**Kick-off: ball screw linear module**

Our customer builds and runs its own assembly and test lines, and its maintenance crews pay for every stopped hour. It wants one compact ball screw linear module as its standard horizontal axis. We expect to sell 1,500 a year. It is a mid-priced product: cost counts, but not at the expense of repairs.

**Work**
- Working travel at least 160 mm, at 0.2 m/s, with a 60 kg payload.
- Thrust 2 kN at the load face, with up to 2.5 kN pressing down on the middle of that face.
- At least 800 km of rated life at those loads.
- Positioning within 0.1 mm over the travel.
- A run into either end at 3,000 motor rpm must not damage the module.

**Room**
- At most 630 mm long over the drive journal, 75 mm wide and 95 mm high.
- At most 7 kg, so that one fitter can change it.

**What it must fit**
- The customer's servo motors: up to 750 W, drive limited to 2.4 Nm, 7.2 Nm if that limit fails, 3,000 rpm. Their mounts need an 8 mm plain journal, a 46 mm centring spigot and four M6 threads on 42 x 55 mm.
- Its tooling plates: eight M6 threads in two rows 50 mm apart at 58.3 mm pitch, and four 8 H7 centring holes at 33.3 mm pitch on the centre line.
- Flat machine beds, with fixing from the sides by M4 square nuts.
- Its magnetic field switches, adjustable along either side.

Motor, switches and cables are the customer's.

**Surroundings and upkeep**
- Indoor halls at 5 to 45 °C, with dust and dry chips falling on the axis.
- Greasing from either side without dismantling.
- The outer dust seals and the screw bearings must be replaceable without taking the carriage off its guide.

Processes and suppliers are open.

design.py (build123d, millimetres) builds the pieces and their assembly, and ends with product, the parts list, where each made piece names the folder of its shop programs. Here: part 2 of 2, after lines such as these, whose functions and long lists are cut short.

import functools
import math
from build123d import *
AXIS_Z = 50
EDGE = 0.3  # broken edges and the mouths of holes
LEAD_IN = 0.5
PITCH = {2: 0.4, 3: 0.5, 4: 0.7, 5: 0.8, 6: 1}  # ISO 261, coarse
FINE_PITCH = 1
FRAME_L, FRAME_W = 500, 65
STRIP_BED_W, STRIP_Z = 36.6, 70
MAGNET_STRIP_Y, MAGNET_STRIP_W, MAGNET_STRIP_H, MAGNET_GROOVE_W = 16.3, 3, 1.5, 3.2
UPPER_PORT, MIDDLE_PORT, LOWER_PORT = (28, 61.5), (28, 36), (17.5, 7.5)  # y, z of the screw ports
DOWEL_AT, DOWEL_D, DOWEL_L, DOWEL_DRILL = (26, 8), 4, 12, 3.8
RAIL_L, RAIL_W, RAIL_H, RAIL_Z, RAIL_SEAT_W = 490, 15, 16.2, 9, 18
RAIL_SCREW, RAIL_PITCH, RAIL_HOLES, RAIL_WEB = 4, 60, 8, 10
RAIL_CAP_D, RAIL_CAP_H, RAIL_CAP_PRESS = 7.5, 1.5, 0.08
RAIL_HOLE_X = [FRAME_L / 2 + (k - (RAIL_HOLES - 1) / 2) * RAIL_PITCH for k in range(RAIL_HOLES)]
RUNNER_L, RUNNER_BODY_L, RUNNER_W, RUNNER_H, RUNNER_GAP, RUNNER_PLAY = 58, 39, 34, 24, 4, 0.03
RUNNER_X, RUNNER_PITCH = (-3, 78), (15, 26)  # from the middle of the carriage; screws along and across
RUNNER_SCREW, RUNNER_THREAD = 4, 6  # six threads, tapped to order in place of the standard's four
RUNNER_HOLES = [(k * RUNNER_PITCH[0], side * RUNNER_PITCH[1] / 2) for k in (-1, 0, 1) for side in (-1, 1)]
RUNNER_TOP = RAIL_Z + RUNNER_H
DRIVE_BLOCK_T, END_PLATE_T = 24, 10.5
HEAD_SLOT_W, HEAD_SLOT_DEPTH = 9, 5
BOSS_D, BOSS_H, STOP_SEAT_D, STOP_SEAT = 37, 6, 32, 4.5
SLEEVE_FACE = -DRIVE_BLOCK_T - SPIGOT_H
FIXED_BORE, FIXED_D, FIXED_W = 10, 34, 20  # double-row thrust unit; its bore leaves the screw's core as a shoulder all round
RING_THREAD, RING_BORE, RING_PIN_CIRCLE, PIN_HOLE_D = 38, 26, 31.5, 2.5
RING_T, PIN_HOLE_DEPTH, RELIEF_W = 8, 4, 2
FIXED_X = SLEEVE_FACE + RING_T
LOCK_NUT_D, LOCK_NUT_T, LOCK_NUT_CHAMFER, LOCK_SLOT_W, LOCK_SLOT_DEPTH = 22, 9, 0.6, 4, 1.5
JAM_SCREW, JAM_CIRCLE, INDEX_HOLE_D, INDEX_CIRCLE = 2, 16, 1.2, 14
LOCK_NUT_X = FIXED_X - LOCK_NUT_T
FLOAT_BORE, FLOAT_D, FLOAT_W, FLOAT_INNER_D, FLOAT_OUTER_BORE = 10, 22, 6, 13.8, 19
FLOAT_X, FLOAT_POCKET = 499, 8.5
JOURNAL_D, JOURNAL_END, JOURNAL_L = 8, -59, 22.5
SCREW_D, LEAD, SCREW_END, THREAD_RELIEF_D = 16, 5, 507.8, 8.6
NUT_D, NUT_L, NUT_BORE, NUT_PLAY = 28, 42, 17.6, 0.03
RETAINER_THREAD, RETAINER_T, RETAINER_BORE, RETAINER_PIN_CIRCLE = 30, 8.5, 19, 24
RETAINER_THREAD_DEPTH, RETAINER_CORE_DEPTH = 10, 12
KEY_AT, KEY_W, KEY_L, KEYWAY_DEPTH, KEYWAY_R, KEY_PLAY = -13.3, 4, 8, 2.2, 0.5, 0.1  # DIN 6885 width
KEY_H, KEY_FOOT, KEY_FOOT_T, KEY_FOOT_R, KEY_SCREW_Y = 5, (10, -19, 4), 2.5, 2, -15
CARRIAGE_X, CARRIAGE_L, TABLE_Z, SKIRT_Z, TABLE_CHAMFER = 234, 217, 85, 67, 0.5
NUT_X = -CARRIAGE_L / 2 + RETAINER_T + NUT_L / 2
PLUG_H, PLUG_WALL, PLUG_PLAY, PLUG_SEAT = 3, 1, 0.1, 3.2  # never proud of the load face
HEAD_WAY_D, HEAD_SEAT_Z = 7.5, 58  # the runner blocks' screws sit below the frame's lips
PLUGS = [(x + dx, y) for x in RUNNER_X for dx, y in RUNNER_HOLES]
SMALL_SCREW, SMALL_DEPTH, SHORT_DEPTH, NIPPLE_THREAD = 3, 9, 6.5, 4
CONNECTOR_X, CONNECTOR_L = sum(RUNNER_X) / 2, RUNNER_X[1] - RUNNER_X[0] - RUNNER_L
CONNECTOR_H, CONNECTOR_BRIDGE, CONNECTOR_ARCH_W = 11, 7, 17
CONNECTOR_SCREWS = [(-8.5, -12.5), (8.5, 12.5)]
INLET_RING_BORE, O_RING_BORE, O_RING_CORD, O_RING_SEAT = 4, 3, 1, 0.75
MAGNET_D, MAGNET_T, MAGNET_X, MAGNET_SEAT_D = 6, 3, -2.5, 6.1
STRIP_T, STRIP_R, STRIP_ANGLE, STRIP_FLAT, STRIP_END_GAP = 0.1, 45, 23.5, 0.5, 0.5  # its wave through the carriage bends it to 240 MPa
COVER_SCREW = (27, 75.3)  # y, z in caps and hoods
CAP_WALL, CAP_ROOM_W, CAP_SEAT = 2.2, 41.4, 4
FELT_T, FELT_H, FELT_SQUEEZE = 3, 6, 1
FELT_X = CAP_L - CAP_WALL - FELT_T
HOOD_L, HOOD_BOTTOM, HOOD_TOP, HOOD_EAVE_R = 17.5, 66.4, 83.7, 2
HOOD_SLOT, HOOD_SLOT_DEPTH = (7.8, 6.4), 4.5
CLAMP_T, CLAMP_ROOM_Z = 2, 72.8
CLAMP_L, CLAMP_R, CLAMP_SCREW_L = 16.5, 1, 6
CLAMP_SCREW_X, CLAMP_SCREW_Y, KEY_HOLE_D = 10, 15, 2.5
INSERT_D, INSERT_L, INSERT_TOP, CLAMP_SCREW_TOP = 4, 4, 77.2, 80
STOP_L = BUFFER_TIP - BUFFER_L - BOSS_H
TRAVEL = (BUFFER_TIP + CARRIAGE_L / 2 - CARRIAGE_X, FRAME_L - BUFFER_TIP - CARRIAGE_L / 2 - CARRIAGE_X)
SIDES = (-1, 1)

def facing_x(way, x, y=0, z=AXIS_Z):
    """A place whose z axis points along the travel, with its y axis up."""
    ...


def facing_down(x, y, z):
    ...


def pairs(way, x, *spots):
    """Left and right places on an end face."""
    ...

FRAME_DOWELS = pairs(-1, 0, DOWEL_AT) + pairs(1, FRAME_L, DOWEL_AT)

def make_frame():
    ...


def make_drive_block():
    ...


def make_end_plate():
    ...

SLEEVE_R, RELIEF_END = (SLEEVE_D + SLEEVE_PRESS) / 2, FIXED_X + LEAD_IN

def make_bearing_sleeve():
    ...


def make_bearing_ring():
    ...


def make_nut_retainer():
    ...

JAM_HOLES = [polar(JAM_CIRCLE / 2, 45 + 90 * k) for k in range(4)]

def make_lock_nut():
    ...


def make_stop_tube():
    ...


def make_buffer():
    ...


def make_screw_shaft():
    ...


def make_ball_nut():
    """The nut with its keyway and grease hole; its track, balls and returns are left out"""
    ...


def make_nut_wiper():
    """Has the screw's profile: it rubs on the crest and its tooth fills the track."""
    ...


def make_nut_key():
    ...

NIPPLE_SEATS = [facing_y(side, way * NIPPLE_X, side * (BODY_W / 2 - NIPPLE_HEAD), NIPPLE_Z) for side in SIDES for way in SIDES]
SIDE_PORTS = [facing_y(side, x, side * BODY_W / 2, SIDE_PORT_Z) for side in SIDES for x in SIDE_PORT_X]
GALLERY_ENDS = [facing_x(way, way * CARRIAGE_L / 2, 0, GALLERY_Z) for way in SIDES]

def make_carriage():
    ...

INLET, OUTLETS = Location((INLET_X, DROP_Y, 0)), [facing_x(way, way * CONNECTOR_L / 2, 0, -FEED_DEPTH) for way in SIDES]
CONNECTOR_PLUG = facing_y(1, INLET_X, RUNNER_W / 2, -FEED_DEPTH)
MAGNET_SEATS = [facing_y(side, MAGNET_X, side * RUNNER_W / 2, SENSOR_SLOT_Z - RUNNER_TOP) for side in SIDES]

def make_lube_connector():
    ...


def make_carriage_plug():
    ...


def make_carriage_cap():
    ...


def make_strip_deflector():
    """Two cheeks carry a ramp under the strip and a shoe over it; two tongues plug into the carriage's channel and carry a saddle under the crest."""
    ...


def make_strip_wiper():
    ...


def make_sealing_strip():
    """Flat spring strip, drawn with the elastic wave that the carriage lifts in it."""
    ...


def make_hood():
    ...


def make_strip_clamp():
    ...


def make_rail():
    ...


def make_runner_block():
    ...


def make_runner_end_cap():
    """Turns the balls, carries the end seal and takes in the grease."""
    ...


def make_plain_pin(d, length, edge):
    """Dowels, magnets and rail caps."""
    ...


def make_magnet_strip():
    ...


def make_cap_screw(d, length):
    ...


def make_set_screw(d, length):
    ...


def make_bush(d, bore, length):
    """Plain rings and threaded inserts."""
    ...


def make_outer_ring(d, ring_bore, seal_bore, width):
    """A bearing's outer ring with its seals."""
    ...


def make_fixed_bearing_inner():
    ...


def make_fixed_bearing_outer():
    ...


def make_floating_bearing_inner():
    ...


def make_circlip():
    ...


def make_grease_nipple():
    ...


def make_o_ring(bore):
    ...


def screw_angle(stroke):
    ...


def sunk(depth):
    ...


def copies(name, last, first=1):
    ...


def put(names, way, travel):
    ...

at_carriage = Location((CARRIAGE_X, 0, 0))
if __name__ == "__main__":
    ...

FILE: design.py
    at_screw = facing_x(1, 0)
    at_nut = facing_x(1, CARRIAGE_X + NUT_X)
    at_lock_nut = facing_x(-1, LOCK_NUT_X)
    at_key = Location((CARRIAGE_X + NUT_X + KEY_AT, 0, RUNNER_TOP))
    at_connector = Location((CARRIAGE_X + CONNECTOR_X, 0, RUNNER_TOP))
    at_runners = [Location((CARRIAGE_X + x, 0, RAIL_Z)) for x in RUNNER_X]
    both_ways = [Rotation(0, 0, 180), Rotation(0, 0, 0)]
    at_caps = [at_carriage * way * Location((CARRIAGE_L / 2, 0, 0)) for way in both_ways]
    at_hoods = [Location(), Location((FRAME_L, 0, 0), (0, 0, 180))]

    magnet_strip, buffer, hood, clamp = make_magnet_strip(), make_buffer(), make_hood(), make_strip_clamp()
    cap, deflector, felt, plug = make_carriage_cap(), make_strip_deflector(), make_strip_wiper(), make_carriage_plug()
    nut_wiper, dowel = make_nut_wiper(), make_plain_pin(DOWEL_D, DOWEL_L, DOWEL_D / 10)
    runner, runner_cap, nipple, o_ring = make_runner_block(), make_runner_end_cap(), make_grease_nipple(), make_o_ring(O_RING_BORE)
    stop_tube, magnet = make_stop_tube(), make_plain_pin(MAGNET_D, MAGNET_T, 0.2)
    rail_cap, insert = make_plain_pin(RAIL_CAP_D + RAIL_CAP_PRESS, RAIL_CAP_H, 0.1), make_bush(INSERT_D, SMALL_SCREW, -INSERT_L)
    m3x8, m3x12, m3x16, m3x20 = (make_cap_screw(3, length) for length in (8, 12, 16, 20))
    m2x6, m4x16, m4x30, m5x20, m5x35 = (make_cap_screw(*size) for size in ((2, 6), (4, 16), (4, 30), (5, 20), (5, 35)))
    m3x3, m3x6, m4x4 = make_set_screw(3, 3), make_set_screw(3, CLAMP_SCREW_L), make_set_screw(4, 4)

    assembly = Compound(children=[
        Location() * make_frame(),  # Frame-1
        *[Location((FRAME_L / 2, side * MAGNET_STRIP_Y, STRIP_Z)) * magnet_strip for side in SIDES],  # Magnet strip
        Location((FRAME_L / 2, 0, RAIL_Z)) * make_rail(),  # Rail-1
        *[Location((x, 0, RAIL_Z + RAIL_WEB)) * m4x16 for x in RAIL_HOLE_X],  # Rail screw
        *[Location((x, 0, RAIL_Z + RAIL_H - RAIL_CAP_H)) * rail_cap for x in RAIL_HOLE_X],  # Rail cap
        Location() * make_drive_block(),  # Drive block-1
        *[place * m5x35 for place in pairs(-1, HEAD_SLOT_DEPTH - DRIVE_BLOCK_T, UPPER_PORT, LOWER_PORT)],  # Drive block screw
        at_screw * make_bearing_sleeve(),  # Bearing sleeve-1
        facing_x(1, FIXED_X) * make_fixed_bearing_outer(),  # Fixed bearing outer ring-1
        facing_x(-1, SLEEVE_FACE) * make_bearing_ring(),  # Bearing ring-1
        Location((FRAME_L, 0, 0)) * make_end_plate(),  # End plate-1
        *[place * m5x20 for place in pairs(1, FRAME_L + END_PLATE_T - HEAD_SLOT_DEPTH, MIDDLE_PORT, LOWER_PORT)],  # End plate screw
        *[place * sunk(DOWEL_L / 2) * dowel for place in FRAME_DOWELS],  # Dowel
        facing_x(1, FLOAT_X) * make_outer_ring(FLOAT_D, FLOAT_OUTER_BORE, FLOAT_INNER_D, FLOAT_W),  # Floating bearing outer ring-1
        *[end * facing_x(1, BOSS_H) * stop_tube for end in at_hoods],  # Stop tube
        *[end * facing_x(1, BOSS_H + STOP_L) * buffer for end in at_hoods],  # Buffer
        at_carriage * make_sealing_strip(),  # Sealing strip-1
        *[end * Location((HOOD_L - LEAD_IN - CLAMP_L / 2, 0, STRIP_Z + STRIP_T)) * clamp for end in at_hoods],  # Strip clamp
        *[end * hood for end in at_hoods],  # Hood
        *[end * place * m3x20 for end in at_hoods for place in pairs(1, HOOD_L - HOOD_SLOT_DEPTH, COVER_SCREW)],  # Hood screw
        *[end * Location((CLAMP_SCREW_X, side * CLAMP_SCREW_Y, INSERT_TOP)) * insert for end in at_hoods for side in SIDES],  # Hood insert
        *[end * Location((CLAMP_SCREW_X, side * CLAMP_SCREW_Y, STRIP_Z + STRIP_T + CLAMP_T + CLAMP_SCREW_L)) * m3x6 for end in at_hoods for side in SIDES],  # Clamp screw
        at_screw * make_screw_shaft(),  # Screw shaft-1
        facing_x(1, FIXED_X) * make_fixed_bearing_inner(),  # Fixed bearing inner ring-1
        at_lock_nut * make_lock_nut(),  # Lock nut-1
        *[at_lock_nut * Location(spot) * sunk(JAM_SCREW) * m2x6 for spot in JAM_HOLES],  # Jam screw
        facing_x(1, FLOAT_X) * make_floating_bearing_inner(),  # Floating bearing inner ring-1
        facing_x(1, FLOAT_X + FLOAT_W) * make_circlip(),  # Circlip-1
        at_carriage * make_carriage(),  # Carriage-1
        *[place * runner for place in at_runners],  # Runner block
        *[place * way * Location((RUNNER_BODY_L / 2, 0, 0)) * runner_cap for place in at_runners for way in both_ways],  # Runner end cap
        *[at_carriage * Location((x, y, HEAD_SEAT_Z)) * m4x30 for x, y in PLUGS],  # Runner screw
        *[at_carriage * Location((x, y, TABLE_Z + PLUG_H - PLUG_SEAT)) * plug for x, y in PLUGS],  # Carriage plug
        at_nut * make_ball_nut(),  # Ball nut-1
        *[facing_x(way, CARRIAGE_X + NUT_X + way * NUT_L / 2) * nut_wiper for way in SIDES],  # Nut wiper
        facing_x(-1, CARRIAGE_X - CARRIAGE_L / 2) * make_nut_retainer(),  # Nut retainer-1
        at_key * make_nut_key(),  # Nut key-1
        at_key * facing_down(0, KEY_SCREW_Y, -KEY_FOOT_T) * m3x8,  # Key screw-1
        at_connector * make_lube_connector(),  # Lube connector-1
        *[at_connector * facing_down(x, y, -CONNECTOR_H) * m3x16 for x, y in CONNECTOR_SCREWS],  # Connector screw
        *[at_connector * place * sunk(O_RING_SEAT / 2) * o_ring for place in OUTLETS],  # O-ring
        at_connector * INLET * sunk(O_RING_SEAT / 2) * make_o_ring(INLET_RING_BORE),  # Inlet O-ring-1
        *[at_connector * place * sunk(MAGNET_T) * magnet for place in MAGNET_SEATS],  # Switch magnet
        *[place * sunk(LEAD_IN) * m4x4 for place in (*[at_carriage * end for end in GALLERY_ENDS], at_connector * CONNECTOR_PLUG)],  # Gallery plug
        *[at_carriage * place * nipple for place in NIPPLE_SEATS],  # Grease nipple
        *[at_carriage * place * sunk(EDGE) * m3x3 for place in SIDE_PORTS],  # Port plug
        *[end * deflector for end in at_caps],  # Strip deflector
        *[end * facing_x(1, FELT_X, 0, STRIP_Z + STRIP_T + FELT_H / 2) * felt for end in at_caps],  # Strip wiper
        *[end * cap for end in at_caps],  # Carriage cap
        *[end * place * m3x12 for end in at_caps for place in pairs(1, CAP_SEAT, COVER_SCREW)],  # Cap screw
    ])

    DRIVE, FAR, FRONT, BACK, ABOVE, BELOW = (-1, 0, 0), (1, 0, 0), (0, -1, 0), (0, 1, 0), (0, 0, 1), (0, 0, -1)
    GUIDE = "ball rail slide size 15, accuracy class H, 490 long, with two slim runner blocks tapped to order 6 x M4, C 9.9 kN each"
    BALL_SCREW = ("ball screw 16x5 T7, rolled, hardened and straightened, ends machined to order, with its preloaded cylindrical nut 28x42 fitted: "
                  "four circuits, ground track, captive returns, contact wipers, C 12 kN, C0 16 kN")
    FIXED_BEARING = "double-row angular contact thrust ball bearing ZKLN1034-2RS, 10x34x20, preloaded, C 13 kN, C0 18 kN"
    SILVER, BLACK, BLACK_PLASTIC = "aluminium", "#333436 anodised", "#2e2f31 plastic"

    def made(folder, material, finish, **more):
        return {"folder": folder, "material": material, "finish": finish, **more}

    def thread(male, d, start, end, pitch=FINE_PITCH):
        return {"male": male, "d": d, "pitch": pitch, "from": start, "to": end}

    product = {
        "name": "Ball screw linear module, size 65",
        "yearly": 1500,
        "pieces": {
            "Frame": made("frame", "aluminium 6063-T6", SILVER),
            "Drive block": made("drive_block", "aluminium 6061-T6", BLACK),
            "End plate": made("end_plate", "aluminium 6061-T6", BLACK),
            "Bearing sleeve": made("bearing_sleeve", "free-cutting steel 11SMnPb30", "chrome",
                                   threads=[thread(False, RING_THREAD, [0, 0, SLEEVE_FACE], [0, 0, RELIEF_END - RELIEF_W])]),
            "Bearing ring": made("bearing_ring", "free-cutting steel 11SMnPb30", "zinc steel", threads=[thread(True, RING_THREAD, [0, 0, 0], [0, 0, -RING_T])]),
            "Lock nut": made("lock_nut", "steel C45", "blackened steel", threads=[thread(False, FIXED_BORE, [0, 0, 0], [0, 0, -LOCK_NUT_T])]),
            "Stop tube": made("stop_tube", "aluminium 6061-T6", SILVER),
            "Buffer": made("buffer", "TPU", "black rubber"),
            "Nut retainer": made("nut_retainer", "free-cutting steel 11SMnPb30", "blackened steel",
                                 threads=[thread(True, RETAINER_THREAD, [0, 0, 0], [0, 0, -RETAINER_T])]),
            "Nut key": made("nut_key", "steel C45", "blackened steel"),
            "Carriage": made("carriage", "aluminium 6063-T6", SILVER,
                             threads=[thread(False, RETAINER_THREAD, [-CARRIAGE_L / 2, 0, AXIS_Z], [RETAINER_THREAD_DEPTH - CARRIAGE_L / 2, 0, AXIS_Z])]),
            "Lube connector": made("lube_connector", "aluminium 6061-T6", SILVER),
            "Carriage plug": made("carriage_plug", "HDPE", BLACK_PLASTIC),
            "Carriage cap": made("carriage_cap", "PA6-GF30", BLACK_PLASTIC),
            "Strip deflector": made("strip_deflector", "acetal (POM)", "white plastic"),
            "Strip wiper": made("strip_wiper", "felt", "dark grey felt"),
            # ferritic, so that the magnet strips hold it down; rolled hard to a yield strength of 600 MPa or more
            "Sealing strip": made("sealing_strip", "stainless steel 430", "polished stainless steel", flexible=True),
            "Strip clamp": made("strip_clamp", "steel DC01", "blackened steel"),
            "Hood": made("hood", "PA6-GF30", BLACK_PLASTIC),
            "Screw shaft": {"bought": BALL_SCREW, "material": "steel", "finish": "polished steel", "grams": 740,
                            "threads": [thread(True, FIXED_BORE, [0, 0, JOURNAL_END + JOURNAL_L], [0, 0, FIXED_X])]},
            "Ball nut": {"bought": BALL_SCREW, "material": "steel", "finish": "steel", "grams": 110},
            "Nut wiper": {"bought": BALL_SCREW, "material": "TPU", "finish": "black rubber", "grams": 0.8},
            "Rail": {"bought": GUIDE, "material": "steel", "finish": "steel", "grams": 700},
            "Runner block": {"bought": GUIDE, "material": "steel", "finish": "steel", "grams": 135,
                             "threads": [thread(False, RUNNER_SCREW, [x, y, RUNNER_H], [x, y, RUNNER_H - RUNNER_THREAD], PITCH[RUNNER_SCREW]) for x, y in RUNNER_HOLES]},
            "Runner end cap": {"bought": GUIDE, "material": "acetal (POM)", "finish": "black plastic", "grams": 8},
            "Rail cap": {"bought": "mounting hole cap for size 15 rails", "material": "PP", "finish": "black plastic", "grams": 0.1},
            "Magnet strip": {"bought": "bonded ferrite magnet strip 3 x 1.5, 500 long", "material": "ferrite", "finish": "#3a3230 plastic", "grams": 8},
            "Fixed bearing outer ring": {"bought": FIXED_BEARING, "material": "steel", "finish": "steel", "grams": 62},
            "Fixed bearing inner ring": {"bought": FIXED_BEARING, "material": "steel", "finish": "steel", "grams": 38},
            "Floating bearing outer ring": {"bought": "BEARING 6900"},
            "Floating bearing inner ring": {"bought": "BEARING 6900"},
            "Circlip": {"bought": "DIN6799 8"},
            "Dowel": {"bought": "ISO2338 4x12"},
            "O-ring": {"bought": "ORING 3x1", "material": "rubber NBR"},
            "Inlet O-ring": {"bought": "ORING 4x1", "material": "rubber NBR"},
            "Switch magnet": {"bought": "MAGNET 6x3"},
            "Grease nipple": {"bought": "funnel-type grease nipple DIN 3405 M3", "material": "steel", "finish": "zinc steel", "grams": 0.7,
                              "threads": [thread(True, SMALL_SCREW, [0, 0, 0], [0, 0, -NIPPLE_THREAD], PITCH[SMALL_SCREW])]},
            "Hood insert": {"bought": "INSERT M3x4"},
            "Drive block screw": {"bought": "ISO4762 M5x35", "finish": "zinc steel"},
            "End plate screw": {"bought": "ISO4762 M5x20", "finish": "zinc steel"},
            "Hood screw": {"bought": "ISO4762 M3x20", "finish": "zinc steel"},
            "Rail screw": {"bought": "ISO4762 M4x16"},
            "Runner screw": {"bought": "ISO4762 M4x30"},
            "Cap screw": {"bought": "ISO4762 M3x12"},
            "Connector screw": {"bought": "ISO4762 M3x16"},
            "Key screw": {"bought": "ISO4762 M3x8"},
            "Clamp screw": {"bought": "ISO4026 M3x6", "finish": "zinc steel"},
            "Port plug": {"bought": "ISO4026 M3x3", "finish": "zinc steel"},
            "Gallery plug": {"bought": "ISO4026 M4x4"},
            "Jam screw": {"bought": "ISO4762 M2x6", "finish": "blackened steel"},
        },
        "bodies": {
            "frame": ["Frame-1"],
            "screw": ["Screw shaft-1", "Fixed bearing inner ring-1", "Lock nut-1", *copies("Jam screw", 4), "Floating bearing inner ring-1", "Circlip-1"],
            "carriage": ["Carriage-1", *copies("Runner block", 2), *copies("Runner end cap", 4), *copies("Runner screw", len(PLUGS)),
                         *copies("Carriage plug", len(PLUGS)), "Ball nut-1",
                         *copies("Nut wiper", 2), "Nut retainer-1", "Nut key-1", "Key screw-1", "Lube connector-1", *copies("Connector screw", 2),
                         *copies("O-ring", 2), "Inlet O-ring-1", *copies("Switch magnet", 2), *copies("Gallery plug", 3), *copies("Grease nipple", 4), *copies("Port plug", 4),
                         *copies("Strip deflector", 2), *copies("Strip wiper", 2), *copies("Carriage cap", 2), *copies("Cap screw", 4)],
        },
        "joins": [
            *[[name, "Frame-1", "glue"] for name in copies("Magnet strip", 2)],
            *[["Sealing strip-1", name, "magnet"] for name in copies("Magnet strip", 2)],
            *[[name, "Rail-1", "press"] for name in copies("Rail cap", RAIL_HOLES)],
            ["Bearing sleeve-1", "Drive block-1", "press"],
            *[[name, "Drive block-1", "press"] for name in copies("Dowel", 2)],
            *[[name, "End plate-1", "press"] for name in copies("Dowel", 4, 3)],
            *[[name, host, "glue"] for name, host in zip(copies("Stop tube", 2), ("Bearing sleeve-1", "End plate-1"))],  # retaining compound; the shoulder takes the blow
            *[[name, tube, "press"] for name, tube in zip(copies("Buffer", 2), copies("Stop tube", 2))],  # stretched over the barb and drawn unstretched
            *[[name, f"Hood-{k // 2 + 1}", "press"] for k, name in enumerate(copies("Hood insert", 4))],  # knurled and melted in
            ["Fixed bearing inner ring-1", "Screw shaft-1", "press"],
            ["Floating bearing inner ring-1", "Screw shaft-1", "press"],
            ["Circlip-1", "Screw shaft-1", "snap"],
            # medium threadlocker; all socket head screws have it too and are listed by their threads alone
            ["Bearing ring-1", "Bearing sleeve-1", "glue"],
            *[[name, "Carriage-1", "glue"] for name in ("Nut retainer-1", *copies("Port plug", 4))],
            *[[name, host, "glue"] for name, host in zip(copies("Gallery plug", 3), ("Carriage-1", "Carriage-1", "Lube connector-1"))],  # thread sealant
            *[[name, "Ball nut-1", "press"] for name in copies("Nut wiper", 2)],
            *[[name, "Carriage-1", "snap"] for name in copies("Carriage plug", len(PLUGS))],
            *[[name, "Lube connector-1", "glue"] for name in copies("Switch magnet", 2)],
        ],
        "joints": [
            {"name": "screw", "type": "hinge", "on": "frame", "moves": "screw", "at": [0, 0, AXIS_Z], "axis": [1, 0, 0],
             "range": [screw_angle(stroke) for stroke in reversed(TRAVEL)]},
            {"name": "travel", "type": "slide", "on": "frame", "moves": "carriage", "at": [CARRIAGE_X, 0, RAIL_Z + RAIL_H], "axis": [1, 0, 0], "range": TRAVEL},
        ],
        "couples": [{"follows": "travel", "drive": "screw", "ratio": -LEAD / 360, "between": ["Ball nut-1", "Screw shaft-1"], "unit": True}],
        "stops": [{"joint": "travel", "at": TRAVEL[0], "between": ["Carriage-1", "Buffer-1"]},
                  {"joint": "travel", "at": TRAVEL[1], "between": ["Carriage-1", "Buffer-2"]}],
        "bends": [["Sealing strip-1", name] for name in (*copies("Strip deflector", 2), *copies("Carriage cap", 2), "Carriage-1")],
        # The module is sold as a bare axis: motor, brake, encoder, switches, cables and guards are the user's.
        "tools": [{"on": "Carriage-1", "at": [CARRIAGE_X, 0, TABLE_Z], "payload_kg": 60}],
        "order": [
            put("Frame-1", ABOVE, 100),
            put(copies("Magnet strip", 2), ABOVE, 10),
            put("Rail-1", ABOVE, 70),
            put(copies("Rail screw", RAIL_HOLES), ABOVE, 75),
            put(copies("Rail cap", RAIL_HOLES), ABOVE, 55),
            {"group": "connector", "steps": [
                {"put": ["Lube connector-1"]},
                put("Switch magnet-1", FRONT, 10),
                put(["Switch magnet-2", "Gallery plug-3"], BACK, 10),
                put("Inlet O-ring-1", ABOVE, 5),
                put("O-ring-1", DRIVE, 5),
                put("O-ring-2", FAR, 5),
            ]},
            {"group": "carriage", "steps": [
                {"put": ["Carriage-1"]},
                put("Gallery plug-1", DRIVE, 10),
                put("Gallery plug-2", FAR, 10),
                put("@connector", BELOW, 20),
                put(copies("Connector screw", 2), BELOW, 25),
                put(["Runner block-1", *copies("Runner end cap", 2)], DRIVE, 145),
                put(["Runner block-2", *copies("Runner end cap", 4, 3)], FAR, 70),
                put(copies("Runner screw", len(PLUGS)), ABOVE, 65),
                put(["Screw shaft-1", "Ball nut-1", *copies("Nut wiper", 2)], DRIVE, 390),  # the nut never leaves its screw
                put("Nut key-1", BELOW, 15),
                put("Key screw-1", BELOW, 15),
                put("Nut retainer-1", DRIVE, 200),
            ]},
            put("@carriage", DRIVE, 520),  # the rail pushes the transport mandrels out of the runner blocks
            {"group": "drive end", "steps": [{"put": ["Drive block-1"]}, put("Bearing sleeve-1", FAR, 45), put(copies("Dowel", 2), FAR, 15),
                                             put("Stop tube-1", FAR, 15), put("Buffer-1", FAR, 15)]},
            put("@drive end", DRIVE, 120),
            put(copies("Drive block screw", 4), DRIVE, 50),
            # pushed on by its inner ring, with the screw's far end backed up; the outer ring slides in the sleeve
            put(["Fixed bearing outer ring-1", "Fixed bearing inner ring-1"], DRIVE, 60),
            put("Lock nut-1", DRIVE, 40),  # 6 N m
            put(copies("Jam screw", 4), DRIVE, 35),  # 0.35 N m, the two far from the bridge first
            put("Bearing ring-1", DRIVE, 40),
            put(["Floating bearing outer ring-1", "Floating bearing inner ring-1"], FAR, 20),
            put("Circlip-1", FRONT, 50),
            {"group": "far end", "steps": [{"put": ["End plate-1"]}, put(copies("Dowel", 4, 3), DRIVE, 15), put("Stop tube-2", DRIVE, 15), put("Buffer-2", DRIVE, 15)]},
            put("@far end", FAR, 70),
            put(copies("End plate screw", 4), FAR, 35),
            put("Strip deflector-1", DRIVE, 35),
            put("Strip deflector-2", FAR, 35),
            {"put": ["Sealing strip-1"], "in_place": "threaded"},
            put(copies("Strip wiper", 2), ABOVE, 25),
            {"put": ["Carriage cap-1"], "path": [[-30, 0, 0], [0, 0, 30]]},
            {"put": ["Carriage cap-2"], "path": [[30, 0, 0], [0, 0, 30]]},
            put(copies("Cap screw", 2), DRIVE, 40),
            put(copies("Cap screw", 4, 3), FAR, 40),
            put(copies("Strip clamp", 2), ABOVE, 25),
            *[step for k in (1, 2) for step in (
                {"group": f"hood {k}", "steps": [{"put": [f"Hood-{k}"]}, put(copies("Hood insert", 2 * k, 2 * k - 1), BELOW, 15),
                                                 put(copies("Clamp screw", 2 * k, 2 * k - 1), BELOW, 15)]},
                put(f"@hood {k}", ABOVE, 25))],
            put(copies("Hood screw", 2), FAR, 30),
            put(copies("Hood screw", 4, 3), DRIVE, 30),
            put(copies("Carriage plug", len(PLUGS)), ABOVE, 10),
            put([*copies("Grease nipple", 2), *copies("Port plug", 2)], FRONT, 15),
            put([*copies("Grease nipple", 4, 3), *copies("Port plug", 4, 3)], BACK, 15),
        ],
        "show": [{"move": {"screw": screw_angle(stroke)}, "seconds": seconds} for stroke, seconds in ((TRAVEL[1] - 2, 1.8), (TRAVEL[0] + 5, 2.8), (0, 1.4))],
        "carries": [{"on": ["Carriage-1"], "newtons": 2500}],
        "stands": False,
        "mounted": ["Frame-1"],
        "spec": {
            "grams": 5900,
            "size": [FRAME_L + END_PLATE_T - JOURNAL_END, FRAME_W, TABLE_Z],
            # rated is the torque of the user's 750 W servo, the largest that suits this size; its drive is limited to that torque
            "work": [{"drive": "screw", "by": "motor", "out": "travel", "travel": TRAVEL[1] - TRAVEL[0], "newtons": 2000, "rated": 2400}],
            "loads": [{"on": "Carriage-1", "newtons": 2000, "way": [1, 0, 0], "at": [CARRIAGE_X, 0, TABLE_Z]}],
            "mates": [["Carriage-1", "M6"], ["Drive block-1", "M6"]],
        },
    }
